**Background**

A contract coating company runs its own spray booths, and builds and repairs its own equipment. Its painters coat machine housings and cabinets in solvent vapour. It needs a floor-mounted, six-axis hydraulic robot arm that carries a spray gun. It will build 20 a year.

**Goals**

- Carry 5 kg on the tool flange, gun and hose drag included, with the mass centre up to 200 mm ahead of the flange.
- Bring the nozzle 2.3 m out from the vertical turning axis at a height of about 1 m, and turn 55° to each side.
- Roll the wrist 80° each way and swing the gun 80° each way, in any combination, to reach returns and edges.
- Move at 60°/s on the three main axes, 120°/s on the first two wrist axes and 180°/s on the last, each axis moving alone.
- Stop, and stay where it is, when pressure or power fails.
- Let two of the company's own fitters change any valve or seal in the booth, with hand tools and the booth's hoist.

**Constraints**

- The hoist lifts 450 kg. The complete arm, without power unit and cabinet, must stay below that.
- The base must stand within 800 × 800 mm, on existing M20 floor anchors at the corners of a 560 mm square.
- Oil comes from outside the booth at 70 bar and 40 L/min, through G1/2 for pressure and G3/4 for return.
- The tool flange follows ISO 9409-1-31.5-4-M5.
- Electrical parts in the booth must suit solvent vapour of group IIA, temperature class T4.
- Overspray settles on everything that is exposed.
- Parts and labour should cost no more than 45,000 euros an arm, without power unit and cabinet.

**Design reasoning**

**What a stretched arm asks of its joints**

I use an 800 mm upper arm that leans 45° forward and 30° back, and a 1,680 mm forearm that swings 35° each way from square. At 40° of lean, with the forearm 5° below level, the nozzle is 514 + 1,674 + 383 = 2,571 mm out and 1.04 m high.

My mass estimates are 49 kg for the upper arm with its cylinder, 28 kg for the forearm, which nearly balances on the elbow, and 19 kg for wrist and drive shafts. The elbow then carries 9.81 × (19 × 1.68 + 5 × 2.01) = 412 N m. The shoulder, at 45° of lean, carries 9.81 × (49 × 0.28 + 28 × 0.57 + 19 × 2.22 + 5 × 2.55) = about 830 N m.

**Keeping the wrist's actuators off the wrist**

Roll and neck could be driven by actuators at the tube's end. As a solid block, the pair weighs at most π/4 × 0.116² × 0.139 × 7,200 = 10.6 kg. Moving it from behind the elbow to the wrist adds about 200 N m at the shoulder. So both sit behind the elbow and drive two concentric steel tubes, 42 × 2.5 and 30 × 2.5. The outer one rolls the wrist box. The inner one turns the neck through bought mitre gears.

Each single-vane actuator displaces 25 × (80² − 56²) / 8 = 10.2 cm³/rad. That gives 71 N m at 70 bar, and I count on 57. The payload asks 5 × 9.81 × 0.33 = 16 N m of the neck, and the tool end adds less than 10. The roll actuator can also bear the reaction of the neck's drive: up to 5 × 9.81 × (0.33 + 0.14) = 23 N m, and about 10 for the tool end. Ball bearings on both sides of each rotor take the single vane's side load.

The price is coupling: the neck actuator turns through roll and neck together, and that sum is held to 135° each way.

The tool axis has its own small vane actuator at the wrist, worth 26 N m.

**Turning the base without gears**

A rack and pinion would add a sliding toothed pair to lubricate. A vane actuator on the spindle avoids it. One vane would give more angle than the brief needs, half the torque, and a side load. Two vanes balance, land at 72° and leave a ±65° range. They give 840 N m, of which I count on 672. Against about 139 kg m² at full stretch, that reaches 60°/s in roughly 0.22 s.

The spindle runs in two 90 mm taper roller bearings, 166 mm apart, in an iron housing on a cast iron pedestal. Pressed cones would keep the rotary union's seals out of the fitters' reach, so both slide on the spindle, as on the shoulder's pins. The arm's weight turns with it, and always bears on the same side of them. The 3 mm drum around them carries no arm load.

**Cylinders for shoulder and elbow**

To match the shoulder cylinder, a vane actuator would need 1,795 / 7 = 256 cm³/rad, over twice the waist's, and its vanes would have to be sealed all round to hold the arm's weight. A 63 mm cylinder with a 28 mm rod hangs in the drum, which keeps overspray off its barrel and valve, and pulls the arm up. It pulls 17.5 kN at 70 bar. Its lever is 102 mm at full forward lean and 79 mm at the rear limit. At the heavy forward end that is 1,795 N m, or 1,436 at four fifths of the pressure.

The 40 mm elbow cylinder pushes 8.8 kN. Its lever falls to 105 mm with the forearm fully down, which leaves 922 N m, or 738 at four fifths.

**Plates above, a tube in front**

A cast upper arm needs a large pattern. Two 30 mm plates of 6061 aluminium need none, and the elbow cylinder fits between them. A bridge and a spacer join them. The seats for shoulder and elbow in each plate are bored in one set-up.

The forearm is 90 × 4 aluminium tube, bonded on a cast A356 root. The 5 kg alone, hung at the wrist, bends it by 49 × 1,430³ / (3 × 69,000 × 1.0 × 10⁶) = 0.7 mm. With 100 bar in the elbow cylinder, its 2.3 kN m over a section modulus of 22,250 mm³ gives 103 MPa.

The 450 kg hoist limit lets base and turret be iron and steel, where mass costs little joint torque. Aluminium goes into the arm.

**Oil and signals across six joints**

A rotary union above the waist bearings feeds two risers in the spindle's wall. Shoulder oil crosses through the fixed pivot pins. At the elbow the hoses hang in a free loop 270 mm long, between clamps that stand 133 to 253 mm apart.

The tool's three oil lines are 4 mm steel pipes inside the hollow inner shaft. They are bent once, between the mitre gears, and turn with the wrist box. A bought rotary union at each end takes up the turning, so nothing under pressure twists.

Servo valves and resolvers are bought as intrinsically safe units. Each signal trunk can deliver at most 0.8 W, below the 1.3 W that small parts may take in T4. Earth leads and two earthing rings bond the links up to the gun.

**Stopping and holding**

All six axes have lock valves that the supply holds open. They shut when pressure falls, and their reliefs brake the arm at 100 bar. The tool's would hold little behind a vane with open ends, so this vane is sealed all round, as those of roll and neck are. The waist's two keep open ends, since no weight turns them on a level floor. Tapered spears on both cylinder pistons, and narrowing grooves in the waist's port plate, slow these axes at their end stops.

Opening a lock valve or cylinder for service frees the arm, so shoulder and elbow need locking pins that bear the cylinders' full force. If a dead valve has stopped the arm where they don't fit, the booth's hoist must hold it instead.

**Making twenty a year within the price**

Only pedestal, bearing housing, forearm root and valve bar justify casting patterns. Other housings and blocks are turned or milled from stock. The drum is cut flat and rolled; its lid and foot are spun. Roll and neck share one stator design. These choices, the plate-built arm and the bought valves, bearings and gears serve the cost aim.

**Assembly and service**

The waist column is built aside and lowered into the pedestal. Next come the head plate with the shoulder cylinder, the drum, and the turret with its ears. The upper arm is set between the ears, the pins are pushed through, and half shims under their flanges are ground to the measured gap. The elbow is set the same way. The drive shafts go in from the front, and the wrist actuators slide over their splines from the rear as one cartridge. Wrist, pipes, neck, tool actuator and gun follow.

A rear door opens on the shoulder cylinder and the base valves.

**Check against the brief**

- Payload: met on torque. At their worst ends the shoulder needs 830 of 1,436 N m and the elbow 412 of 738. Structural life is to be tested.
- Reach and turn: met, with 2.57 m at 1.04 m height, and 65° each way.
- Wrist angles: missed in combination. Each axis alone gives 90° both ways. With the roll at 90°, the neck keeps only 45° one way. A 3:2 step-up bevel pair must replace the mitre gears: 80 + 80 / 1.5 = 133°, the neck keeps 57 / 1.5 = 38 N m for its 26, and the roll bears at most 1.5 × (23 + 10) = 50 of its 57. The wrist box grows.
- Speeds: met on oil flow for each axis alone, the largest need being 23.6 L/min at the shoulder; to be tested under load. The three main axes together would need about 45 L/min, more than the supply gives. The last few degrees of cylinder travel are slow.
- Holding: to be tested on all six axes. The tool's two rotary unions lie between its lock valve and its vane, and may let it creep; if they do, that valve must move beyond them. When only the power fails, the cabinet's stop circuit must dump the supply, or the lock valves stay open.
- Service: missed for the valves and cylinders of shoulder and elbow until these have their locking pins, and missed for some seals. For those of the waist, arm, turret and drum must come off first, and for the rotary union's seals the spindle must also be lifted out of its bearings. Some in waist, roll, neck and tool lie behind bonded resolvers or a bonded bearing, and how hand tools part these in the booth has still to be worked out. Will the company accept lifting the arm off for the waist's seals?
- Mass: met by estimate, at 350 kg.
- Base: met, at 690 mm square; the oil adaptors end level with the plate's edge.
- Anchors, oil threads and tool flange: met, with 22 mm holes on a 560 mm square, G1/2 and G3/4, and four M5 on a 31.5 mm circle.
- Solvent vapour: to be tested and certified as a complete circuit.
- Overspray: to be tested. The elbow's rod stands in it, and the shoulder's rises into it through a slot in the turret. Each has only a lipped wiper to clean it. If paint gets past these, both rods need bellows.
- Cost: not costed. Parts and labour must be priced against the 45,000 euros before release.

**Next steps**

The model that follows has neither the locking pins nor the 3:2 bevel pair yet. All five steps hold up its release.

1. Place and size the locking pins. At the elbow, the 135 mm pivot caps leave them no room on the 140 mm ends of the plates.
2. Redraw the wrist round the bevel pair, whose teeth and bearings have to be sized first.
3. Ask the company about the waist's seals.
4. Work out how hand tools part the bonded resolvers and bearing in the booth.
5. Price parts and labour.

design.py (build123d, millimetres) builds the pieces and their assembly, and ends with product, the parts list, where each made piece names the folder of its shop programs. Part 1 of 6:

FILE: design.py
"""Hydraulic spray-painting robot with six axes: drum base, twin-plate upper arm, tube forearm, offset wrist."""
import math
from contextlib import contextmanager

from build123d import *


# Each link has its own frame: x forward along the arm, y toward the near plate, z up.

# ---------------------------------------------------------------- axes and pose
FRONT, SLEW = 270, -32                      # azimuth of the drum's front; the waist's angle from it
LEAN, DROP, ROLL = 29, 7, 5                 # upper arm from upright, forearm below level, wrist about the tube
SHOULDER_Z, UPPER, FORE, OFFSET = 795, 800, 1680, 141
WAIST_SWING, LEAN_RANGE, ELBOW_SWING, WRIST_SWING, TOOL_SWING = 65, (-30, 45), 35, 90, 105
BAR, RELIEF = 70, 100                       # working pressure, and the setting of the shock relief valves

# ---------------------------------------------------------------- fits and fasteners
PILOT, RUN, SLIP = 0.04, 0.06, 0.2          # clearance of a register, of a running fit, of a loose spigot or a rotary seal
REGISTER, TUBE_PLAY = 0.12, 0.3             # clearance of the large registers, and of what goes into the forearm tube's raw bore
TIGHT, BOND = 0.02, 0.03                    # interference of a bearing's seat; gap for the removable retaining compound of resolvers and gears
SEAT_PLAY, HEX_PLAY = 0.02, 0.1             # clearance of a standing outer ring that is bonded in its seat, and across the flats of the tool's hexagon
EDGE_BREAK, SHEET_BREAK = 0.3, 0.2          # on the cut edges that a hand meets: by the chamfer mill, and by hand on large sheets. Most small pieces are tumbled
SHIM, SHIELD = 0.5, 0.3                     # a gear's laminated shim, peeled at assembly; sheet seal ring of a taper roller bearing
HALF_SHIM, HALF_SHIM_BLANK = 1, 1.5         # under the flanges of shoulder and elbow: nominal, and before it is ground to the measured gap
PITCH = {3: 0.5, 4: 0.7, 5: 0.8, 6: 1, 8: 1.25, 10: 1.5, 12: 1.75, 16: 2, 20: 2.5}
CLEAR = {3: 3.4, 4: 4.5, 5: 5.5, 6: 6.6, 8: 9, 10: 11, 12: 13.5, 16: 17.5, 20: 22}
HEAD = {3: 5.5, 4: 7, 5: 8.5, 6: 10, 8: 13, 10: 16, 12: 18, 16: 24}
SINK = {3: 6.5, 4: 8, 5: 9.5, 6: 11, 8: 15, 10: 18, 12: 20, 16: 26}
PORT = {5: (0.8, 5, 8), 8: (1, 8, 10), 12: (1.5, 12, 17), 16: (1.5, 12, 22), 18: (1.5, 12, 24)}    # flat-faced oil ports, from M8 to ISO 9974: pitch, stud, hexagon
PLUG_L, OIL_PIPE, BANJO = {8: 8, 12: 10, 16: 12}, 4, (7, 11, 4)                  # port plugs; steel pipe 4 x 0.5; heights of a banjo's pipe, eye and head
PLATE_DRAIN, DRAIN_PLUG = 3, (4, 5)         # leak-off hole of the wrist's end plates; set screw that shuts a leak-off drilling
GROOVE = {1.5: (2.1, 1.15), 2: (2.7, 1.6), 2.5: (3.3, 2)}                        # cord of a static O-ring: groove width and depth
GLIDE, SMALL_GLIDE, MID_GLIDE, LARGE_GLIDE = {2.2: 2.45, 3.2: 3.75, 4.2: 5.5}, 2.2, 3.2, 4.2   # PTFE glide seal of all that turns or slides, ISO 7425: groove width and depth
GALLERY, SHALLOW_GALLERY = (2.5, 5.5), (1, 2.4)     # oil groove in a shaft: depth, and length of each ramp
FACE_CORD, FACE_DEPTH = 1.5, 1.15
# bearings: bore, outside, width, grams
BEARINGS = {"32018": (90, 140, 32, 1750), "32008": (40, 68, 19, 280), "32007": (35, 62, 18, 230), "61909": (45, 68, 12, 130),
            "16005": (25, 47, 8, 56), "6005": (25, 47, 12, 80), "16004": (20, 42, 8, 50), "6002": (15, 32, 9, 30)}
CUPS = {"32018": (24, 120, 133.5), "32008": (14.5, 56.9, 64.2), "32007": (14, 51.3, 59.8)}     # ISO 355: the cup's width, and its track at back and mouth
EYE_PIN, EYE_BORE, EYE_BALL, EYE_RING, EYE_R, EYE_T = 20, 42, 25, 16, 30, 22    # spherical plain bearing GEG 20 and its eye
FORK, FORK_W = EYE_BALL + 0.2, 60
PIN_LOCK, PIN_L = (6, 10), 68               # the set screw that keeps each cylinder pin from turning; the pin's length over its circlips
PIN_LOCK_Y = -(FORK + FORK_W) / 4
EARTH_SCREW = (4, 8)                        # thread and its depth, on each link

# ---------------------------------------------------------------- base
PLATE, PLATE_T, PLATE_CUT = 690, 25, 75
ANCHORS, ANCHOR_D = 560, 22                 # for M20 floor anchors
DRUM_D, DRUM_T, DRUM_FOOT, DRUM_TOP, DRUM_ROUND = 636, 3, 41.8, 572, 20
DRUM_PLAY = 1                               # all round the foot ring, to whose measured girth the drum is rolled
STEP_D, STEP_TOP, STEP_ROUND = 540, 595, 10
COLLAR_D, COLLAR_T, COLLAR_TOP = 314, 5, 632
COVE, FOOT_D, FOOT_TOP = 20, 684, 72
DRUM_SCREWS, DRUM_SCREW_Z, SEAM_AT = (15, 60, 120, 165), 58, 0                  # azimuths
OIL_WINDOW, SOCKET_WINDOW, SOCKET_AT, INLET_Z = (110, 56), (100, 76), 135, 112  # at the rear
DOOR_AT, DOOR_HALF, DOOR_Z, DOOR_LAP, DOOR_T = 90, 86, (160, 510), 26, 2        # service door at the rear
WELD_NUT, EARTH_AT = (11, 5, 8), (150, 325)                                     # DIN 929 M6: hexagon, height, hole; the earth stud
PEDESTAL_FOOT, PEDESTAL_TOP, PEDESTAL_WALL, PEDESTAL_D = (380, 20), 240, 12, (300, 266)
ARCH_W, ARCH_TOP, PEDESTAL_CIRCLE, DECK_BORE, DECK_CIRCLE, DECK_T = 110, 140, 344, 204, 226, 22
HOUSING_D, HOUSING_FOOT, HOUSING_FLANGE, HOUSING_TOP = 162, 234, 258, 468
WAIST_BEARINGS = (260, 426)
SPINDLE_BORE, SPINDLE_END, SPINDLE_FOOT, SEAL_D = 46, 60, 116, 110
SPINDLE_TRACK, SPINDLE_SHOULDER, SPINDLE_TEETH = 70, 104, (160, 192)            # above the rotor, above the bearings; the spline
SPINDLE_FLANGE, SPINDLE_CIRCLE, SPINDLE_PILOT = (150, 583, 605), 126, 58
SPINDLE_LEAD = (35, 573)                    # azimuth and height of the outlet for the shoulder valve's lead
UNION_TOP, UNION_CIRCLE, UNION_FLAT, UNION_ROOM = 562, 151, 78, (118, 494)
UNION_PORTS, UNION_SEALS, LEAK_Z, RISER_Y, RISER_D = (517, 483), (555, 533, 501), 544, 41, 11   # heights of P and T; P rises at +y
MANIFOLD, MANIFOLD_Y, MANIFOLD_TOP, ADAPTOR = (80, 64), 256, 150, (33, 10, 14)  # an inlet adaptor's neck, hexagon and nose
WORK_Z, MANIFOLD_SCREWS, LEAK_INLET_Z = (66, 88), (51, 26), 134
BRACKET_R, BRACKET_W, BRACKET_T, BRACKET_FOOT, SOCKET_D = 296, 64, 3, 42, 36

# vane actuators: chamber, hub, width, vanes, half a vane, half an abutment, seal cord, corner radius of the chamber and of the rotor,
# the angle at which a vane lands, and how far outside the hub the flank that it lands on begins
WAIST_VANE = dict(chamber=140, hub=100, width=50, count=2, vane=7, stop=6, cord=5, corner=3.2, root=3.2, end=72, bevel=3)
WRIST_VANE = dict(chamber=80, hub=56, width=25, count=1, vane=7, stop=8, cord=5, corner=3.2, root=5.2, end=140, bevel=3)
TOOL_VANE = dict(chamber=55, hub=30, width=14, count=1, vane=5, stop=4.5, cord=3, corner=2.1, root=2.1, end=135, bevel=1.5)
CORD_SLOT = 1.3                             # width of a slot in cords; the squeezed cord fills 85% of it
WAIST_OD, WAIST_CIRCLE, WAIST_END, WAIST_PORT = 196, 172, 26, (59, 22)
WAIST_PILOT, WAIST_RECESS, WAIST_LEAK = (124, 9), 4, (63, 225)                  # the top plate's register: bore, height; the resolver's seat; the leak-off port: radius, azimuth
METERING, WAIST_PEAK = ((62, 12), 1.1, 0.2), 175                                # the end cushion's V groove: its end, its depth at the port and at the end; bar in it with the valve stuck open
FACE_SEAL, VANE_LEG = (50.2, 2.5), 27                                           # a wrist rotor's face seals: bore, section; the radius at which its vane seal's legs end
TOOL_FACE_SEAL, TOOL_VANE_LEG = (26.2, 1.5), 14                                 # the same for the tool's rotor
WAIST_SPLINE, ROLL_SPLINE, NECK_SPLINE = (1.5, 44), (0.8, 44), (0.8, 32)        # involute splines: module, teeth
SPLINE_ANGLE, SPLINE_PLAY = 25, 0.04        # their pressure angle and backlash
GEAR_KEY, TOOL_HEX = (6, 4, 22, 2.2), 17    # two keys a gear: width, height, length, seat; across the tool shaft's flats
STATOR_Z = HOUSING_FOOT - WAIST_END - WAIST_VANE["width"]

# servo valves of the main axes: ports on a circle of 23.8, four M5 at 34 x 43
VALVE_PORT, VALVE_SCREWS, VALVE_FLANGE, VALVE_PLATE, CHECK_T, FEED_PORT = 11.9, (17, 21.5), 28, (60, 26), 37, 11
VALVE_PLUG = (28, 42)                                                           # its plug: from the middle, above the face
SMALL_VALVE, SMALL_SCREWS, SMALL_PORT = (44, 36, 13), 12, 11                    # wrist valves: diameter, height, flange
SMALL_CHECK_T, PLUG_WAY = 16, 10                                                # holding valves of roll, neck and tool; the hole that a lead's plug passes
RESOLVER, COUPLING = (27, 32), 8                                                # size 11
RING_RESOLVERS = {"Waist": (SPINDLE_END, 100, 20), "Roll": (45, 70, 10), "Neck": (45, 70, 10)}

# ---------------------------------------------------------------- turret
TURRET_D, TURRET_Z, TURRET_TOP = 320, 635, 688
HEAD_D, HEAD_PILOT, TURRET_CIRCLE, TURRET_SCREWS = 290, 160, 260, (15, 45, 126, 140)
GALLERY_Z, TURRET_EARTH, WINDOW_EDGE = 624, (-72, -78), 2
TURRET_CLIP, BRIDGE_CLIP = (-88, 46), (-52, 50)                                 # the trunks' clips at both ends of the shoulder's loop: x, y
ROD_SLOT, LEAD_WINDOW, BUFFER = (-150, -44, 17), (-62, 0, 50), (-96, 26, 16, 16)  # the buffers are crash pads, the piston is the last stop
BUFFER_RECESS = (22, 8)                     # they stand in it, with room to bulge: width, depth
EAR_R, EAR_Y, EAR_T, EAR_BORE, EAR_SCREW, EAR_DOWEL = 62, 89, 36, 64, 42, 20
PIN_FLANGE, PIN_CIRCLE, SWIVEL_BORE, SEAL_STEP = (95, 10), 79, 32, 11
SWIVEL_STEPS, SWIVEL_GALLERY = (8, 12.5), 6                                     # its inner and outer seals, from its middle; its oil groove
SWIVEL_R, SWIVEL_Y, SWIVEL_FOOT, SWIVEL_TOP, FEED_Z, SWIVEL_SCREW = 36, (138, 172), 72, 104, 88, 22
GAUGE_Y, GAUGE_SIDE = 134, ((28, 76), (44, 90), (24, 128), (8, 150))
RETURN_NOSE, RETURN_SEAL, RETURN_ROOM, RESOLVER_ROOM, RESOLVER_LEAD = 42, 51, 28, -12, -5   # stations in the bridge
TRUNNION, CHEEK_T, CHEEK_X, CHEEK_SCREWS = (-128, 555), 20, (-130, -70), (-116, -84)
KEEPER_T, KEEPER_SCREWS = 3, ((-109, 563), (-95, 570))                          # the plate over each trunnion pin's end
CRANK, CRANK_SLOT = (-119, -16), 35         # the shoulder cylinder's pin on the upper arm, and the slant of its fork's floor

# ---------------------------------------------------------------- upper arm
ARM_R, ARM_Y, ARM_T = 70, 58, 30
FLARE = ((-70, 200), (-106, 30))
BRIDGE_TOP, BRIDGE_REAR, BRIDGE_STEP, BRIDGE_CIRCLE, PORT_Y = 98, -70, (12, 125), 96, 36
FOOT_PIN, FOOT_R, CRANK_R = (54, 140), 22, 24
SPACER_X, SPACER_Z, SPACER_STEP, BRIDGE_EARTH = (-62, 52), (586, 694), (12, 525), (0, 108)
SPACER_SCREWS, SPACER_DOWEL, TIE_SCREW = (42, (636, 676)), (0, 676), (-12, 568)
PIN_COVER, PIN_COVER_SCREWS = (12, 62, 117, 157, 3), ((22, 126), (22, 148))     # on the near plate: x, z and thickness
CLIP, CLIP_SIZE = (-58, 51, 268), (8, 14, 12, 14)                               # trunk clips: place; bore, outside, width, offset of the screw
LOOP_CLAMP, LOOP_SCREW, LOOP_FROM, LOOP_TO = (30, 12, 47), 9, (-48, 700), 30    # clamp at each end of the elbow's loop: size, screws; on the far plate, on the drive plate
LOOP_ROWS = ((14, 3), (22, 8), (31, 8), (40, 8))                                # height and diameter of earth lead, trunk, pressure hose and return hose in it
CAP_D, CAP_T, CAP_SEAT, CAP_CIRCLE, ELBOW_RESOLVER = 135, 6, 58, 110, 53
BOX_X, BOX_Z, BOX_Y, BOX_NOTCH, LID_T = (-25, 62), (610, 720), -146, (-123, -111, 666), 4
LEAD_SLOT = (-37, 452, 96, 36)              # x, z, length, width in the far plate
GASKET, GASKET_GAP = 1, 0.8                 # under the lids of both boards: free, and squeezed
BOARD, BOARD_HOLES, BOARD_LIFT = (80, 46, 1.6), (35.5, 18.5), 6
TRUNK_PLUG, PLUG_PITCH, PLUG_H = (0, 13), 21, 9
RESOLVER_PLUGS, VALVE_PLUGS = ([(k * PLUG_PITCH, y) for k in (-1, 0, 1)] for y in (-16, -3))

# cylinders, along their own z from the pivot; the valve sits on the cap's -x face.
# play: of a cushion spear at its tip and its root
ELBOW_CYL = dict(bore=40, barrel=50, rod=22, deep=80, wide=100, pipe=31.5, bolt=(8, 29, 39), sunk=0, foot=24, floor=102.5, roof=344, top=411, low=108, play=(0.1, 0.05), peak=260)
SHOULDER_CYL = dict(bore=63, barrel=73, rod=28, deep=100, wide=84, pipe=43, bolt=(10, 38, 31), sunk=11, foot=-276, floor=-219.5, roof=-33, top=21, low=-214, play=(0.14, 0.06), peak=220)
SOCKET, VALVE_DROP, GLAND_L, GLAND_FLANGE, PISTON_L, JACKET_T = 8, 32, 35, 5, 30, 3
PIPE_D, PIPE_SOCKET, PIPE_FLOAT, JACKET_GAP = 10, 10, 0.5, 0.4                  # the feed pipe's end room; the jacket stops short of the head
SPEAR_OVER, SPEAR_L, SPEAR_ROOT = 4, 12, 3  # the cushion spear on each face of a piston: wider than the rod, length, and its straight part
CUSHION_LAND, HEAD_PORT = 10, 14            # the head's bore for the spear, and its oil drilling, above the roof
CAP_SCREW = (20, 44)                        # y and z of the screw in the front of the elbow cylinder's cap
CLEVIS_R, CLEVIS_L, EYE_L, ROD_THREAD = 24, 72, 60, (16, 1.5, 22)

# ---------------------------------------------------------------- forearm
TUBE_D, TUBE_T, ROOT_X, ROOT_SPIGOT, ROOT_CORE = 90, 4, (-140, 250), (78, 20, 85), (66, 52)
ROOT_SCREWS = (270, 315)                    # they hold the tube while its epoxy cures, and back it up
HUB_D, HUB_Y, LUG, LUG_FEET = 96, 56, (166, -75), (118, 235)
FLANGE_X, FLANGE_W, FLANGE_H, FLANGE_BLEND, FLANGE_SCREWS = (-200, -181), 160, 140, 20, (59, 56)
DRIVE_T, DRIVE_Y, DRIVE_Z, DRIVE_REAR, SIDE_T, COVER_T = 12, 78, (-146, 124), -366, 12, 2
STACK_OD, STACK_CIRCLE, STACK_PILOT, STACK_PORT = 116, 102, 76, (-62, 16)
STACK, LAND, PLATE_L = (13, 38, 90, 115, 139), 12, (26, 37)                     # faces behind the drive plate; an end plate's seal land, and its length without and with a resolver
LEAK_AT, SHAFT_SEAL_AT, PLATE_FLAT = 5, 9, 57.5                                 # from an end plate's face to its leak-off and its shaft seal; the flat for the banjo
REAR_UNION, UNION_SPACER, UNION_PLATE_T, UNION_POSTS = (30, 36), 35, 3, (46, 120)   # the tool's rear swivel: square, length; its spacers: radius, azimuth
REAR_PORTS, UNION_SCREW = {"A": (-9, 7), "B": (0, 25), "L": (9, 16)}, 11        # its fixed ports: y, and station from its front; L is the leak-off
UNION_ROTOR, UNION_SOCKETS, BUNDLE, LINER = (18, 2, 7), 4.5, 2.35, (15, 15.9)   # a swivel's rotor: d, standing out, depth of its sockets; radius of those and of the bundled pipes
DOME, DOME_ROUND = (112, 62), 10                                                # over the rear swivel: bore, depth
LEAD_HOLE, DRIVE_EARTH, COVER_NOTCH = (-46, -46), (-60, -84), (-296, 16)        # the notch for the hoses: its end, half its width
BAR_X, BAR_R, BAR_Y, BAR_Z, BOSS_D, BOSS_Z, BOSS_Y, SEAT_Y, KNOB_Y = -272, 27, 96, (-135, 176), 62, (82, -42), 124, 107, 147
BAR_SCREWS, KNOB_SCREW = (-108, 20, 150), 27
ARM_BREAK = 0.5                             # along the arm plates, where a hand takes hold
BAR_BREAK = 0.9                             # on the crown, so that the mouths of the bar's counterbores are broken all round
SIDE_SCREWS = ((-206, -120), (-206, -40), (-206, 40), (-206, 110), (-236, 144), (-216, 172))
BLOCK_X, BLOCK_TOP, BLOCK_SCREWS, TOOL_VALVE = (-252, -226, -197), 138, (-72, -14, 72), (-226, -30)
BLOCK_DIMPLES = ((-15, 113), (36, 95))
P_Z, T_Z, AB_Z, INLET_Y, OUTLET_Y, LEAK_Y = 82, 106, 94, -55, (8, 23), -7
CASE_X, CASE_Y, CASE_TOP, CASE_BOARD_Y = (-276, -200), -196, 200, -134
MID_BUSH_X, MID_BUSH_L, ROLL_TUBE, NECK_TUBE, TAIL_X = 850, 24, (42, 2.5), (30, 2.5), (-164, -124)

# ---------------------------------------------------------------- wrist, from the crossing of axes 4 and 5
TUBE_END, NOSE_END, NOSE_SCREW_X, NOSE_BEARINGS = -130, -215, -150, (-139, -209)
NOSE_D, PIPE_SLOT, BUNG_T = 76, 5.2, 6      # the bore of the sleeves in the tube; the way in for the tool's pipes, and its rubber
RING_D, RING_X, WRIST_COLLAR, WRIST_CIRCLE = 96, (-125, -102), 102, 64
WRIST_W, WRIST_REAR, WRIST_FOOT, MITRE, MITRE_SPAN, MITRE_COVER, MITRE_SCREWS = 110, -42, -60, 9.5, (-57, 76), 6, (49, (-49, 69))
GEAR_M, GEAR_Z, GEAR_FACE, GEAR_TOE, GEAR_BACK, BACKLASH = 2.5, 24, 12, 22, 48, 0.1
GEAR_ROOM, GEAR_BEARING = 76, -94           # bore round the gears; rear face of the drive shaft's second bearing
NECK_FLANGE, NECK_SCREWS, NECK_PILOT, NECK_BOSS, NECK_HUB = (78, 90, -72), (29, 36), 68, (64, -90), (56, -93)
COLLAR_SCREW, HUB_HOLE = (-91, 40), (60, -97)                                   # x and angle from the near side; azimuth and z of a spanner hole
OFFSET_X, OFFSET_W, OFFSET_H = (-45, -21, 42), 72, 50
OFFSET_SCREWS, HUB_SCREWS, HUB_PILOT, HUB_DOWEL = (27, 16), (12, 19), 37, 23
TOOL_PORT, TOOL_BORE, TOOL_RING = (21, 9), 3.2, 3.5                             # the tool's oil ways: below its axis, pitch; their bore and O-ring
NECK_UNION, UNION_POCKET, NECK_UNION_SCREW = (26, 34), (33, -155), (8, 4.5)     # the swivel in the offset block: d, height; its pocket: d, floor
OFFSET_POCKET, OFFSET_EARTH, TOOL_RESOLVER = (44, 19), 17.5, 8                  # the cap's hollow; the earth screw below the axis; the resolver's face in the round housing
ROUND_D, ROUND_L, ROUND_COVER, ROUND_CIRCLE = 92, 58, 22, 73
TOOL_FLANGE, TOOL_FACE, TOOL_CIRCLE, TOOL_RECESS = 40, 88, 31.5, 20             # ISO 9409-1-31.5-4-M5
GUN_AT, GUN_DIP, GUN_SEAT, GUN_SCREWS, GUN_DOWEL, GUN_W = (401, -185), 37, -170, (-100, -114), -66, 22
HOLDER_W, HOLDER_FRONT, HOLDER_SPAN, HANDLE = 40, -128, (-131, -66), 30

X, Y, Z = Vector(1, 0, 0), Vector(0, 1, 0), Vector(0, 0, 1)
UP = (Align.CENTER, Align.CENTER, Align.MIN)
CUT = Mode.SUBTRACT
SIDES = (1, -1)

# ---------------------------------------------------------------- frames
BASE = Location()
TURRET = Rot(0, 0, FRONT + SLEW)
ARM = TURRET * Pos(0, 0, SHOULDER_Z) * Rot(0, LEAN, 0)
FOREARM = ARM * Pos(0, 0, UPPER) * Rot(0, DROP - LEAN, 0)
WRIST = FOREARM * Pos(FORE, 0, 0) * Rot(ROLL, 0, 0)
IN_STACK = Pos(FLANGE_X[0] - DRIVE_T, 0, 0) * Rot(0, -90, 0)
IN_TOOL = Pos(OFFSET_X[2], 0, -OFFSET) * Rot(0, 90, 0)
IN_GUN = Pos(GUN_AT[0], 0, GUN_AT[1]) * Rot(0, GUN_DIP, 0)
IN_MITRE = Rot(0, 45, 0)


def reach(pivot, origin, pin, angle):
    """Length and lean of a cylinder from its pivot to a pin on a link that is turned forward about its origin."""
    x, _, z = (Pos(origin[0], 0, origin[1]) * Rot(0, angle, 0) * Pos(pin[0], 0, pin[1])).position - Vector(pivot[0], 0, pivot[1])
    return math.hypot(x, z), math.degrees(math.atan2(x, z))


for cyl, ends, now, shortest in ((ELBOW_CYL, (FOOT_PIN, (0, UPPER), LUG), DROP - LEAN, ELBOW_SWING), (SHOULDER_CYL, (TRUNNION, (0, SHOULDER_Z), CRANK), LEAN, LEAN_RANGE[0])):
    cyl["length"], cyl["lean"] = reach(*ends, now)
    cyl["out"] = cyl["length"] - reach(*ends, shortest)[0]
    cyl["piston"] = cyl["low"] + cyl["out"]
    cyl["valve"] = cyl["floor"] + SOCKET - VALVE_DROP
    cyl["spear"] = cyl["rod"] + SPEAR_OVER
ELBOW_CYL["shank"], SHOULDER_CYL["shank"] = CLEVIS_L, EYE_L
ELBOW_RAM = ARM * Pos(FOOT_PIN[0], 0, FOOT_PIN[1]) * Rot(0, ELBOW_CYL["lean"], 0)
SHOULDER_RAM = TURRET * Pos(TRUNNION[0], 0, TRUNNION[1]) * Rot(0, SHOULDER_CYL["lean"], 0) * Rot(0, 0, -90)
CHEEK_Y = SHOULDER_CYL["deep"] / 2 + 0.2


# ---------------------------------------------------------------- features
def polar(r, angle, z=0):
    return Vector(r * math.cos(math.radians(angle)), r * math.sin(math.radians(angle)), z)


def ring_of(d, count, z, start=0):
    return [polar(d / 2, start + 360 * k / count, z) for k in range(count)]


def four(a, b):
    return [(i * a, j * b) for i in SIDES for j in SIDES]


def facing(at, way):
    """A place whose z points along way."""
    return Location(Plane(origin=at, z_dir=way))


def closed(runs):
    """A face from runs of (start, middle, end) arcs and single corners, joined by straight lines."""
    with BuildSketch() as face:
        with BuildLine():
            for run, after in zip(runs, runs[1:] + runs[:1]):
                if len(run) == 3:
                    ThreePointArc(*run)
                if (run[-1] - after[0]).length > 1e-4:
                    Line(run[-1], after[0])
        make_face()
    return face.sketch


def outline(*corners):
    """A polygon of corners (u, v) or (u, v, radius)."""
    points, runs = [Vector(*c[:2]) for c in corners], []
    for k, corner in enumerate(corners):
        p = points[k]
        if len(corner) == 2:
            runs.append([p])
            continue
        a, b = (points[k - 1] - p).normalized(), (points[(k + 1) % len(points)] - p).normalized()
        half, r = math.acos(a.dot(b)) / 2, corner[2]
        runs.append([p + a * (r / math.tan(half)), p + (a + b).normalized() * (r / math.sin(half) - r), p + b * (r / math.tan(half))])
    return closed(runs)


def belt(*wheels):
    """The outline of a belt, anticlockwise round circles (u, v, radius); radius 0 is a corner, a negative one is hollow."""
    normals, runs = [], []
    for (u, v, r), (p, q, s) in zip(wheels, wheels[1:] + wheels[:1]):
        normals.append(math.degrees(math.atan2(q - v, p - u) - math.acos((r - s) / math.hypot(p - u, q - v))))
    for k, (u, v, r) in enumerate(wheels):
        a, sweep = normals[k - 1], (normals[k] - normals[k - 1]) % 360 - (360 if r < 0 else 0)
        runs.append([Vector(u, v) + polar(r, a + sweep * t) for t in ((0, 0.5, 1) if r else (0,))])
    return closed(runs)


def oblong(u0, u1, v0, v1, r=0):
    return outline(*[(u, v, r) if r else (u, v) for u, v in ((u0, v0), (u1, v0), (u1, v1), (u0, v1))])


def slab(sketch, axis, start, end, mode=Mode.ADD):
    """Extrudes a sketch between two stations: drawn in (y, z) along X, (x, z) along Y, (x, y) along Z."""
    plane, way = {"X": (Plane.YZ, X), "Y": (Plane.XZ, Y), "Z": (Plane.XY, Z)}[axis]
    extrude(Pos(way * start) * plane.location * sketch, amount=end - start, dir=way, mode=mode)


def turned(*profile, axis="Z", mode=Mode.ADD):
    """Revolves a closed profile of (diameter, station) or (diameter, station, chamfer)."""
    points, corners = [Vector(p[0] / 2, p[1]) for p in profile], []
    for k, p in enumerate(points):
        cut = profile[k][2] if len(profile[k]) == 3 else 0
        corners += [p + (q - p).normalized() * cut for q in (points[k - 1], points[(k + 1) % len(points)])] if cut else [p]
    spun(closed([[p] for p in corners]), axis, mode)


def spun(sketch, axis="Z", mode=Mode.ADD):
    """Revolves a sketch drawn in (radius, station)."""
    plane = Plane.XZ if axis == "Z" else Plane(origin=(0, 0, 0), x_dir=Y, z_dir=-Z)
    revolve(plane.location * sketch, Axis.Z if axis == "Z" else Axis.X, mode=mode)


def groove(d, at, width, depth):
    """Profile points of a groove: in a shaft run upward, or, with a negative depth, in a bore run downward."""
    half = math.copysign(width / 2, depth)
    return [(d, at - half), (d - 2 * depth, at - half), (d - 2 * depth, at + half), (d, at + half)]


def shaft_seal(d, at, cord):
    return groove(d, at, *GROOVE[cord])


def bore_glide(d, at, width, gap=RUN):
    return groove(d + gap, at, width, gap / 2 - GLIDE[width])


def gallery(d, at, floor, form=GALLERY):
    """Profile points of an oil groove in a shaft, run upward. Its cross holes lie in the floor, and a seal rides over its ramps."""
    depth, ramp = form
    return [(d, at - floor / 2 - ramp), (d - 2 * depth, at - floor / 2), (d - 2 * depth, at + floor / 2), (d, at + floor / 2 + ramp)]


def seal_groove(at, way, d, width):
    """A groove of that outside diameter in a milled bore."""
    drill([Vector(at) - way * (width / 2)], way, d, width)


def drill(points, way, d, depth, mode=CUT):
    with Locations(*[facing(p, way) for p in points]):
        Cylinder(d / 2, depth, align=UP, mode=mode)


def boss(points, way, d, height):
    drill(points, way, d, height, Mode.ADD)


def cone(points, way, d0, d1, depth, mode=CUT):
    with Locations(*[facing(p, way) for p in points]):
        Cone(d0 / 2, d1 / 2, depth, align=UP, mode=mode)


def spot_face(points, way, d, depth):
    """A recess with a flat floor."""
    drill(points, way, d, depth)


def ream(points, way, d, depth):
    """A hole to H7."""
    drill(points, way, d, depth)


def seat(points, way, d, depth, lead=0.8):
    """A hole to H7 with its lead-in."""
    ream(points, way, d, depth)
    cone(points, way, d + 2 * lead, d, lead)


def dowel_hole(points, way, d, depth):
    """A blind reamed hole that runs on below the pin."""
    seat(points, way, d, depth + 1, 0.4)


def tap_drill(d, pitch):
    return round(d - pitch + 0.01, 1)


def tap_through(points, way, d, depth):
    drill(points, way, d, depth)


def tap(points, way, d, depth, pitch=None):
    """A blind thread, with the tap drill running on below it."""
    pitch = pitch or PITCH[d]
    drill(points, way, d, depth)
    drill(points, way, tap_drill(d, pitch), depth + 2.5 * pitch)


def port_thread(stud, pitch):
    """The thread runs one and a half pitches past the stud."""
    return math.ceil(2 * stud + 3 * pitch) / 2


def port(points, way, size, d, depth):
    """A threaded oil port that runs on as a drilling."""
    pitch, stud, _ = PORT[size]
    tap(points, way, size, port_thread(stud, pitch), pitch)
    drill(points, way, d, depth)


def counterbore(points, way, size, through, sink=None):
    drill(points, way, CLEAR[size], through)
    spot_face(points, way, SINK[size], sink or size + 1)


def countersink(points, way, size, through):
    drill(points, way, CLEAR[size], through)
    cone(points, way, 2.24 * size, CLEAR[size], (2.24 * size - CLEAR[size]) / 2)


def ring_seat(points, way, bore):
    """The recess of a face O-ring round a drilling."""
    spot_face(points, way, bore + 2 * FACE_CORD, FACE_DEPTH)


def ring_groove(z, way, bore, cord):
    """The groove of a face O-ring about the z axis."""
    (width, depth), mean = GROOVE[cord], bore + cord
    turned((mean - width, z), (mean + width, z), (mean + width, z + way * depth), (mean - width, z + way * depth), mode=CUT)


def pin_lock(at, toward, r):
    """Thread for the set screw of a cylinder pin whose eye has that radius."""
    tap_through([Vector(at) + toward * (r + 1)], -toward, PIN_LOCK[0], r - EYE_PIN / 2 + 3)


def keyseats(key, d, at, axis="Z"):
    """Two closed seats, on the shaft's +x and -x sides, or above and below if it lies along X."""
    width, height, length, depth = key
    for s in SIDES:
        if axis == "Z":
            slab(oblong(-width / 2, width / 2, at - length / 2, at + length / 2, width / 2), "X", s * (d / 2 - depth), s * d, CUT)
        else:
            slab(oblong(at - length / 2, at + length / 2, -width / 2, width / 2, width / 2), "Z", s * (d / 2 - depth), s * d, CUT)


def keyways(key, d, start, end):
    top = d / 2 - key[3] + key[1] + 0.2
    slab(oblong(-top, top, -key[0] / 2, key[0] / 2), "Z", start, end, CUT)


def spline_sizes(spline):
    """Diameters: the shaft's tips, a neck that the hob clears, and the hub's bore."""
    m, count = spline
    return [round(m * (count + more), 2) for more in (2, -3, -1)]


def spline_form(spline, below, above, play=0):
    """Outline of the teeth, which reach so many modules below and above the pitch circle."""
    (m, count), r = spline, spline[0] * spline[1] / 2
    involute = lambda q: math.tan(a := math.acos(r * math.cos(math.radians(SPLINE_ANGLE)) / q)) - a
    half = lambda q: math.degrees((math.pi * m / 2 - play) / (2 * r) + involute(r) - involute(q))
    radii = (r - below * m, r, r + above * m)
    return closed([[polar(q, 360 * k / count + s * half(q)) for q in radii[::-s]] for k in range(count) for s in (-1, 1)])


def spline_teeth(spline, axis, start, end):
    form = spline_form(spline, 1.25, 1.1, SPLINE_PLAY)
    with BuildSketch() as gaps:
        Circle(spline_sizes(spline)[0] / 2 + 2)
        add(form, mode=CUT)
    slab(gaps.sketch, axis, start, end, CUT)


def hub_form(spline):
    return spline_form(spline, 0.6, 1.2)


def spline_hole(spline, start, end):
    slab(hub_form(spline), "Z", start, end, CUT)


def hexagon(across, low, high, mode=Mode.ADD):
    with BuildSketch() as flats:
        RegularPolygon(across / 2, 6, major_radius=False)
    slab(flats.sketch, "Z", low, high, mode)


def hex_hole(across, low, high):
    hexagon(across, low, high, CUT)


def cord_at(v, tip, way):
    """Radius of a seal cord's centre in a vane (way -1) or an abutment (way 1); it is squeezed by a seventh."""
    return tip / 2 + way * v["cord"] * (0.5 - 1 / 7)


def rotor_section(v):
    """Hub with its vanes along x, a slot for the seal cord in each tip."""
    turns = [360 * k / v["count"] for k in range(v["count"])]
    with BuildSketch() as section:
        with PolarLocations(0, v["count"]):
            Rectangle(v["chamber"], 2 * v["vane"], align=(Align.MIN, Align.CENTER))
        Circle((v["chamber"] - 2 * RUN) / 2, mode=Mode.INTERSECT)
        Circle((v["hub"] - 2 * RUN) / 2)
        fillet([p for p in section.vertices() if abs(abs(p.Y) - v["vane"]) < 0.01 and abs(p.X) < v["hub"] / 2], v["root"])
        with Locations(*[Pos(polar(cord_at(v, v["chamber"], -1) + v["cord"], a)) * Rot(0, 0, a) for a in turns]):
            SlotOverall(3 * v["cord"], CORD_SLOT * v["cord"], mode=CUT)
    return section.sketch


def landing_angles(v):
    """From an abutment's middle to the middle of the vane that has landed on it, and to the corner of that vane's tip."""
    middle = 180 / v["count"] - v["end"]
    return middle, middle - math.degrees(math.asin(2 * v["vane"] / v["chamber"]))


def landing_outline(v, turns):
    """Abutments whose flanks the vanes land flat on. Each flank is bevelled clear of the vane's root, and undercut clear of its tip."""
    r, hub, c, pitch, (middle, turn) = v["chamber"] / 2, v["hub"] / 2, v["corner"], 360 / v["count"], landing_angles(v)
    along, foot = polar(1, middle), polar(v["vane"], middle - 90)
    centre, tip = polar(r - c, turn), Vector(math.sqrt(hub ** 2 - v["stop"] ** 2), v["stop"])
    last = (centre - foot).dot(along) - math.sqrt(c ** 2 - (centre - foot).cross(along).length ** 2)
    flank = [[foot + along * (hub + v["bevel"])], [foot + along * last, centre + polar(c, turn - 90), polar(r, turn)]]
    other = [[Vector(p.X, -p.Y).rotate(Axis.Z, pitch) for p in run[::-1]] for run in flank[::-1]]
    room = [[Vector(tip.X, -tip.Y), X * hub, tip], *flank, [polar(r, a) for a in (turn, pitch / 2, pitch - turn)], *other]
    return closed([[p.rotate(Axis.Z, a) for p in run] for a in turns for run in room])


def chamber_section(v):
    """The room of the rotor; the abutments stand on -x, or on both sides, each with a slot for a seal cord."""
    turns = [180 + 360 * k / v["count"] for k in range(v["count"])]
    with BuildSketch() as section:
        add(landing_outline(v, turns))
        with Locations(*[Pos(polar(cord_at(v, v["hub"], 1) - v["cord"], a)) * Rot(0, 0, a) for a in turns]):
            SlotOverall(3 * v["cord"], CORD_SLOT * v["cord"])
    return section.sketch


# ---------------------------------------------------------------- hole patterns that two pieces share
ANCHOR_HOLES = four(ANCHORS / 2, ANCHORS / 2)
PEDESTAL_SCREWS = [polar(PEDESTAL_CIRCLE / 2, a + b) for a in range(45, 360, 90) for b in (-12, 12)]
MANIFOLD_HOLES = [Vector(x, MANIFOLD_Y + y, 0) for x, y in four(*MANIFOLD_SCREWS)]
IN_SOCKET = Rot(0, 0, SOCKET_AT)
BRACKET_HOLES = [Vector(BRACKET_R - 26, s * 18, 0) for s in SIDES]
WAIST_BOLTS, WAIST_DOWELS = ring_of(WAIST_CIRCLE, 8, 0, 22.5), ring_of(WAIST_CIRCLE, 2, 0, 90)
TURRET_HOLES = [polar(TURRET_CIRCLE / 2, s * a) for a in TURRET_SCREWS for s in SIDES]
CHEEK_HOLES = [Vector(x, s * (CHEEK_Y + CHEEK_T / 2), 0) for x in CHEEK_SCREWS for s in SIDES]
BUFFER_SEATS = [Vector(BUFFER[0], s * BUFFER[1], TURRET_TOP - BUFFER_RECESS[1]) for s in SIDES]
HEAD_DOWEL, SPINDLE_DOWEL = polar(TURRET_CIRCLE / 2, 0), polar(SPINDLE_CIRCLE / 2, 0)
EAR_MID = EAR_Y + EAR_T / 2
ARM_OUT = ARM_Y + ARM_T
BRIDGE_HOLES = [(p.X, p.Y) for p in ring_of(BRIDGE_CIRCLE, 4, 0, 45)]
BRIDGE_DOWELS = [(s * BRIDGE_CIRCLE / 2, 0) for s in SIDES]
SPACER_HOLES = [(s * SPACER_SCREWS[0], z) for s in SIDES for z in SPACER_SCREWS[1]]
LOOP_HOLES = [(s * LOOP_SCREW, 0) for s in SIDES]
PIN_HOLES, CAP_HOLES, UNION_HOLES = ring_of(PIN_CIRCLE, 4, 0, 45), ring_of(CAP_CIRCLE, 4, 0, 45), ring_of(UNION_CIRCLE, 6, 0)
SWIVEL_HOLES = [(s * SWIVEL_SCREW, FEED_Z) for s in SIDES]
BOX_MID = (sum(BOX_X) / 2 - 5, sum(BOX_Z) / 2)
BOX_HOLES = [(BOX_MID[0] + 4, BOX_MID[1] + s * 24) for s in SIDES]
BOX_LID_HOLES = [(x, z) for x in (BOX_X[0] + 6.5, BOX_X[1] - 6.5) for z in (BOX_Z[0] + 6.5, BOX_Z[1] - 6.5)]
FLANGE_HOLES = [(y, s * FLANGE_SCREWS[1]) for y in (-FLANGE_SCREWS[0], 0, FLANGE_SCREWS[0]) for s in SIDES]
STACK_BOLTS, STACK_DOWELS = ring_of(STACK_CIRCLE, 6, 0, 30), [polar(STACK_CIRCLE / 2, s * 60) for s in SIDES]
POST_HOLES, REAR_UNION_HOLES = [polar(UNION_POSTS[0], s * UNION_POSTS[1]) for s in SIDES], [(-UNION_SCREW, s * UNION_SCREW) for s in SIDES]
NECK_UNION_PORTS, NECK_UNION_HOLES = [(0, k * TOOL_PORT[1]) for k in (-1, 0, 1)], four(*NECK_UNION_SCREW)[::3]
TURRET_CLIP_SCREWS, BRIDGE_CLIP_SCREWS = ([(x, s * (y + out * CLIP_SIZE[3])) for s in SIDES] for (x, y), out in ((TURRET_CLIP, 1), (BRIDGE_CLIP, -1)))
VALVE_PORTS = {"P": (-VALVE_PORT, 0), "T": (VALVE_PORT, 0), "A": (0, VALVE_PORT), "B": (0, -VALVE_PORT)}
SMALL_PORTS = {"P": (SMALL_PORT, 0), "T": (-SMALL_PORT, 0), "A": (0, SMALL_PORT), "B": (0, -SMALL_PORT)}
IN_MANIFOLD = Pos(0, MANIFOLD_Y, MANIFOLD_TOP) * Rot(0, 0, 180)
IN_BOSSES = [Location(Plane(origin=(BAR_X, 0, z), x_dir=way, z_dir=Y)) for z, way in zip(BOSS_Z, (-Z, Z))]      # the valves of roll and neck
DOOR_SCREWS = [(DOOR_AT + s * (DOOR_HALF - 2.3), z) for s in SIDES for z in (DOOR_Z[0] + 40, sum(DOOR_Z) / 2, DOOR_Z[1] - 40)]     # azimuth, height
DRUM_HOLES = [(a, DRUM_SCREW_Z, CLEAR[6] + DRUM_PLAY) for a in DRUM_SCREWS] + [(*at, WELD_NUT[2]) for at in DOOR_SCREWS]
CLIP_SCREW = (CLIP[0] + CLIP_SIZE[3], CLIP[2])
CASE_MID = (DRIVE_Z[1] + CASE_TOP) / 2
CASE_LID_HOLES = [(y, z) for y in (CASE_Y + 6.5, DRIVE_Y - 6.5) for z in (DRIVE_Z[1] + 6.5, CASE_TOP - 6.5)][:2] + [(DRIVE_Y - 6.5, CASE_TOP - 6.5)]
COVER_SIDE_Z, COVER_REAR_Z = (-100, -10), (-100, 80)
MITRE_HOLES = [Vector(x, s * MITRE_SCREWS[0], MITRE) for x in MITRE_SCREWS[1] for s in SIDES]
WRIST_HOLES = [(p.X, p.Y) for p in ring_of(WRIST_CIRCLE, 6, 0)]
NOSE_WAYS = [Vector(0, p.X, p.Y) for p in ring_of(2, 4, 0, 45)]
OFFSET_TOP = OFFSET_H / 2 - OFFSET


def on_x(x, points):
    return [Vector(x, y, z) for y, z in points]


def on_y(y, points):
    return [Vector(x, y, z) for x, z in points]


def on_z(z, points):
    return [Vector(*tuple(p)[:2], z) for p in points]


def about(centre, points):
    return [(centre[0] + u, centre[1] + v) for u, v in points]


def moved(frame, points):
    return [(frame * Pos(p)).position for p in points]


def pointing(frame, way):
    return (frame * Pos(way)).position - frame.position


def ports(valve, names="PTAB"):
    return [valve[name] for name in names]


# ================================================================ base
def make_base_plate():
    a, b = PLATE / 2, PLATE / 2 - PLATE_CUT
    with BuildPart() as plate:
        slab(outline((a, -b), (a, b), (b, a), (-b, a), (-a, b), (-a, -b), (-b, -a), (b, -a)), "Z", 0, PLATE_T)
        drill(on_z(PLATE_T, ANCHOR_HOLES), -Z, ANCHOR_D, PLATE_T)
        cone(on_z(PLATE_T, ANCHOR_HOLES), -Z, ANCHOR_D + 2 * EDGE_BREAK, ANCHOR_D, EDGE_BREAK)
        tap_through(PEDESTAL_SCREWS, Z, 12, PLATE_T)
        tap_through(MANIFOLD_HOLES + moved(IN_SOCKET, BRACKET_HOLES) + on_z(0, [EARTH_AT]), Z, 6, PLATE_T)
    return plate.part


def spun_sheet(corners, t):
    """Section of a spun sheet from its outer skin (radius, height, corner radius), which runs outward and down."""
    points, inner = [Vector(*c[:2]) for c in corners], []
    ways = [(b - a).normalized() for a, b in zip(points, points[1:])]
    for k, corner in enumerate(corners):
        before, after = ways[max(k - 1, 0)], ways[min(k, len(ways) - 1)]
        p = points[k] + Vector(before.Y + after.Y, -before.X - after.X) * (t / (1 + before.dot(after)))
        inner.append((p.X, p.Y, corner[2] + math.copysign(t, before.cross(after).Z)) if len(corner) == 3 else (p.X, p.Y))
    return outline(*corners, *inner[::-1])


LID_SKIN = [(COLLAR_D / 2 - COLLAR_T, STEP_TOP), (STEP_D / 2 - 1, STEP_TOP, STEP_ROUND), (STEP_D / 2 + 1, DRUM_TOP, 6),
            (DRUM_D / 2, DRUM_TOP, DRUM_ROUND), (DRUM_D / 2, DRUM_TOP - DRUM_ROUND - 6)]
FOOT_R_OUT = DRUM_D / 2 - DRUM_T - DRUM_PLAY
FOOT_SKIN = [(FOOT_R_OUT - 14, FOOT_TOP), (FOOT_R_OUT, FOOT_TOP, 6), (FOOT_R_OUT, PLATE_T + DRUM_T, COVE), (FOOT_D / 2, PLATE_T + DRUM_T)]


def make_foot_ring():
    """The upper edges of its hole and its rim are broken."""
    with BuildPart() as ring:
        spun(spun_sheet(FOOT_SKIN, DRUM_T))
        circles = ring.edges().filter_by(GeomType.CIRCLE).filter_by(lambda edge: edge.is_closed).group_by(SortBy.RADIUS)
        chamfer([circles[k].sort_by(Axis.Z)[-1] for k in (0, -1)], SHEET_BREAK)
        for a in DRUM_SCREWS:
            drill([polar(DRUM_D / 2, a, DRUM_SCREW_Z)], -polar(1, a), WELD_NUT[2], 10)
    return ring.part


DOORWAY = (DOOR_HALF - math.degrees(2 * DOOR_LAP / DRUM_D), DOOR_Z[0] + DOOR_LAP, DOOR_Z[1] - DOOR_LAP)     # half angle, sill, lintel
DRUM_WINDOWS = ((DOOR_AT, OIL_WINDOW), (SOCKET_AT, SOCKET_WINDOW))


def wall_arc(r, t, half):
    """Section of a rolled sheet about the door's middle."""
    return closed([[polar(radius, DOOR_AT + s * half * k) for k in (-1, 0, 1)] for radius, s in ((r + t, 1), (r, -1))])


def make_drum():
    """The outer edges of its windows and its doorway are broken."""
    with BuildPart() as drum:
        turned((DRUM_D - 2 * DRUM_T, DRUM_FOOT), (DRUM_D, DRUM_FOOT), (DRUM_D, LID_SKIN[-1][1]), (DRUM_D - 2 * DRUM_T, LID_SKIN[-1][1]))
        for a, (w, h) in DRUM_WINDOWS:
            extrude(Plane(origin=polar(DRUM_D / 4, a, INLET_Z), x_dir=polar(1, a + 90), z_dir=polar(1, a)) * oblong(-w / 2, w / 2, -h / 2, h / 2, 12), DRUM_D, mode=CUT)
        slab(wall_arc(DRUM_D / 2 - 2 * DRUM_T, 3 * DRUM_T, DOORWAY[0]), "Z", *DOORWAY[1:], CUT)
        skin = drum.faces().sort_by(SortBy.AREA)[-1]
        chamfer([edge for wire in skin.inner_wires() for edge in wire.edges()], SHEET_BREAK)
        for a, z, d in DRUM_HOLES:
            drill([polar(DRUM_D / 2, a, z)], -polar(1, a), d, 10)
    return drum.part


def make_service_door():
    """The drum's rear half: it opens on both valves, the shoulder cylinder and the ends of all hoses. It is lifted by its edges, which are broken all round."""
    with BuildPart() as door:
        slab(wall_arc(DRUM_D / 2, DOOR_T, DOOR_HALF), "Z", *DOOR_Z)
        chamfer(door.edges(), SHEET_BREAK)
        for a, z in DOOR_SCREWS:
            drill([polar(DRUM_D / 2 + DOOR_T, a, z)], -polar(1, a), CLEAR[6] + 1, 10)
    return door.part


def make_drum_lid():
    with BuildPart() as lid:
        spun(spun_sheet(LID_SKIN, DRUM_T))
    return lid.part


def make_collar():
    with BuildPart() as collar:
        turned((COLLAR_D - 2 * COLLAR_T, STEP_TOP), (COLLAR_D, STEP_TOP), (COLLAR_D, COLLAR_TOP), (COLLAR_D - 2 * COLLAR_T, COLLAR_TOP))
    return collar.part


def pedestal_skin(stock=0):
    """The bell's outside, with machining stock on sole and deck."""
    foot, top = PLATE_T + PEDESTAL_FOOT[1], PEDESTAL_TOP + stock
    return outline((0, PLATE_T - stock), (PEDESTAL_FOOT[0] / 2 + stock / 6, PLATE_T - stock), (PEDESTAL_FOOT[0] / 2 - 1, foot, 4),
                   (PEDESTAL_D[0] / 2, foot, 8), (PEDESTAL_D[1] / 2, PEDESTAL_TOP), *([(PEDESTAL_D[1] / 2 - 0.1, top)] if stock else []), (0, top))

def pedestal_room(stock=0, past=0):
    low, high = PEDESTAL_D[0] / 2 - PEDESTAL_WALL, PEDESTAL_D[1] / 2 - PEDESTAL_WALL
    return outline((0, PLATE_T - past), (low + 2 + past / 10, PLATE_T - past), (low + 2, PLATE_T), (high + 6, PEDESTAL_TOP - DECK_T, 4), (DECK_BORE / 2 - stock, PEDESTAL_TOP - DECK_T),
                   (DECK_BORE / 2 - stock, PEDESTAL_TOP + past), (0, PEDESTAL_TOP + past))


def arch():
    return outline((-ARCH_W / 2 - 4, 0), (ARCH_W / 2 + 4, 0), (ARCH_W / 2, ARCH_TOP, 40), (-ARCH_W / 2, ARCH_TOP, 40))


def make_pedestal():
    """Cast bell that carries the waist."""
    with BuildPart() as bell:
        spun(pedestal_skin())
        spun(pedestal_room(past=1), mode=CUT)
        for axis in "XY":
            slab(arch(), axis, -PEDESTAL_FOOT[0], PEDESTAL_FOOT[0], CUT)
        counterbore(on_z(PLATE_T + PEDESTAL_FOOT[1], PEDESTAL_SCREWS), -Z, 12, PEDESTAL_FOOT[1], 2)
        tap_through(ring_of(DECK_CIRCLE, 8, PEDESTAL_TOP, 22.5), -Z, 12, DECK_T + 1)
    return bell.part


def make_bearing_housing():
    """It stands full of return oil, in which both bearings run."""
    _, cup, width, _ = BEARINGS["32018"]
    with BuildPart() as housing:
        turned((cup - 2 * TIGHT, HOUSING_FOOT, 1), (DECK_BORE - SLIP, HOUSING_FOOT, 1), (DECK_BORE - SLIP, PEDESTAL_TOP), (PEDESTAL_D[1], PEDESTAL_TOP, 1),
               (PEDESTAL_D[1], HOUSING_FLANGE), (HOUSING_D, HOUSING_FLANGE, 4), (HOUSING_D, HOUSING_TOP, 1), (cup - 2 * TIGHT, HOUSING_TOP, 1),
               (cup - 2 * TIGHT, WAIST_BEARINGS[1]), (cup - 10, WAIST_BEARINGS[1]), (cup - 10, WAIST_BEARINGS[0] + width), (cup - 2 * TIGHT, WAIST_BEARINGS[0] + width))
        drill(ring_of(DECK_CIRCLE, 8, PEDESTAL_TOP, 22.5), Z, CLEAR[12], HOUSING_FLANGE - PEDESTAL_TOP)
        tap(on_z(HOUSING_FOOT, WAIST_BOLTS), Z, 12, 22)
        tap(on_z(HOUSING_TOP, UNION_HOLES), -Z, 6, 18)
    return housing.part


def make_rotary_union():
    """Passes pressure and return into the turning spindle. The pressure gallery lies between two seals, and return oil stands behind both."""
    bore, pilot, foot, (room, roof) = SEAL_D + SLIP, BEARINGS["32018"][1] - 2 * TIGHT - REGISTER, HOUSING_TOP - 8, UNION_ROOM
    high, middle, low = (bore_glide(SEAL_D, z, LARGE_GLIDE, SLIP) for z in UNION_SEALS)
    with BuildPart() as union:
        turned((room, foot, 1), (pilot, foot, 1), *shaft_seal(pilot, foot + 4, 2.5), (pilot, HOUSING_TOP), (HOUSING_D, HOUSING_TOP, 1), (HOUSING_D, UNION_TOP, 1), (bore, UNION_TOP, 1.5),
               *high, *middle, *groove(bore, UNION_PORTS[0], 12, (bore - room) / 2), *low, (bore, roof, 1), (room, roof))
        slab(oblong(-HOUSING_D, HOUSING_D, -HOUSING_D, -UNION_FLAT), "Z", HOUSING_TOP, UNION_TOP, CUT)
        port([(0, -UNION_FLAT, z) for z in UNION_PORTS], Y, 18, 14, UNION_FLAT - bore / 2 + 2)
        drill(on_z(UNION_TOP, UNION_HOLES), -Z, CLEAR[6], UNION_TOP - HOUSING_TOP)
    return union.part


SPINDLE_NECK = (SPINDLE_TEETH[1] + 5, STATOR_Z + WAIST_VANE["width"] - 3)       # the hob runs out here


def make_spindle():
    """Hollow for the leads, with two oil risers in its wall and a thread M90 x 2 for the nut that preloads both bearings.
    Their cones slide on it, so that it lifts out for the rotary union's seals."""
    d, width = BEARINGS["32018"][0] - TIGHT, BEARINGS["32018"][2]
    (low, high), (flange, under, top), (tip, neck, _), (first, last) = WAIST_BEARINGS, SPINDLE_FLANGE, spline_sizes(WAIST_SPLINE), SPINDLE_TEETH
    with BuildPart() as spindle:
        turned((SPINDLE_BORE, SPINDLE_FOOT, 1), (SPINDLE_END, SPINDLE_FOOT, 1.5), (SPINDLE_END, first), (tip, first, 1), (tip, last), (neck, SPINDLE_NECK[0]), (neck, SPINDLE_NECK[1]),
               (SPINDLE_TRACK, SPINDLE_NECK[1] + 8), (SPINDLE_TRACK, low - 20), (d, low - 20, 1.5), *groove(d, low + 3, 4, 1.5),
               (d, low + width + 2), (d - 2, low + width + 6), (d - 2, high - 6), (d, high - 2), (d, high + width), (SPINDLE_SHOULDER, high + width, 1), (SPINDLE_SHOULDER, UNION_ROOM[1] - 5),
               (SEAL_D, UNION_ROOM[1] + 2), *gallery(SEAL_D, UNION_PORTS[0], 12), *gallery(SEAL_D, LEAK_Z, 4), (SEAL_D, under),
               (flange, under, 1), (flange, top, 1), (SPINDLE_PILOT - REGISTER, top), (SPINDLE_PILOT - REGISTER, top + 7, 1), (SPINDLE_BORE, top + 7, 1))
        spline_teeth(WAIST_SPLINE, "Z", first, SPINDLE_NECK[0])
        for s, z in zip(SIDES, UNION_PORTS):
            drill([(0, s * RISER_Y, top)], -Z, RISER_D, top - z + 5)
            drill([(0, s * SEAL_D / 2, z)], -Y * s, 10, SEAL_D / 2 - RISER_Y)
        drill([(0, -SEAL_D / 2, LEAK_Z)], Y, 3, SEAL_D / 2 - RISER_Y)
        tap_through(ring_of(SPINDLE_CIRCLE, 8, top, 22.5), -Z, 12, top - under)
        dowel_hole(on_z(top, [SPINDLE_DOWEL]), -Z, 10, 15)
        drill([polar(SEAL_D / 2, *SPINDLE_LEAD)], -polar(1, SPINDLE_LEAD[0]), 14, SEAL_D / 2 - 10)
    return spindle.part


def make_waist_stator():
    width = WAIST_VANE["width"]
    with BuildPart() as stator:
        Cylinder(WAIST_OD / 2, width, align=UP)
        slab(chamber_section(WAIST_VANE), "Z", 0, width, CUT)
        ring_groove(0, 1, 146, 2.5)
        ring_groove(width, -1, 146, 2.5)
        drill(WAIST_BOLTS, Z, CLEAR[12], width)
        ream(WAIST_DOWELS, Z, 10, width)
    return stator.part


def vane_rotor(v, bore, drive, size):
    """It floats between the end plates on the shaft's spline or hexagon."""
    with BuildPart() as rotor:
        slab(rotor_section(v), "Z", RUN / 2, v["width"] - RUN / 2)
        seat([(0, 0, v["width"] - RUN / 2)], -Z, bore, v["width"], 0.5)
        cone([(0, 0, RUN / 2)], Z, bore + 1, bore, 0.5)
        drive(size, 0, v["width"])
    return rotor.part


def make_waist_vane_rotor():
    return vane_rotor(WAIST_VANE, spline_sizes(WAIST_SPLINE)[2], spline_hole, WAIST_SPLINE)


PORT_PLATE_SEALS, TOP_PLATE_SEAL, WAIST_REGISTER = (21.5, 9), 14, BEARINGS["32018"][1] - 2 * TIGHT - PILOT      # the seals' heights
WAIST_LEAK_Z = sum(PORT_PLATE_SEALS) / 2


def make_waist_top_plate():
    """Its register centres the actuator on the bearings, and shuts their oil in."""
    bore, (hollow, high) = SPINDLE_TRACK + SLIP, WAIST_PILOT
    with BuildPart() as plate:
        turned((bore, 0, 0.5), (WAIST_OD, 0, 1), (WAIST_OD, WAIST_END, 1), (WAIST_REGISTER, WAIST_END), *shaft_seal(WAIST_REGISTER, WAIST_END + high / 2, 2.5), (WAIST_REGISTER, WAIST_END + high, 1),
               (hollow, WAIST_END + high, 0.5), (hollow, WAIST_END), (bore, WAIST_END, 1), *bore_glide(SPINDLE_TRACK, TOP_PLATE_SEAL, LARGE_GLIDE, SLIP))
        drill(WAIST_BOLTS, Z, CLEAR[12], WAIST_END)
        ream(WAIST_DOWELS, Z, 10, WAIST_END)
    return plate.part


def metering_grooves():
    """Start and end of each groove's floor."""
    end, deep, shallow = METERING
    return [(Vector(*a, WAIST_END - deep), Vector(*b, WAIST_END - shallow)) for a, b in zip(four(*WAIST_PORT), four(*end))]
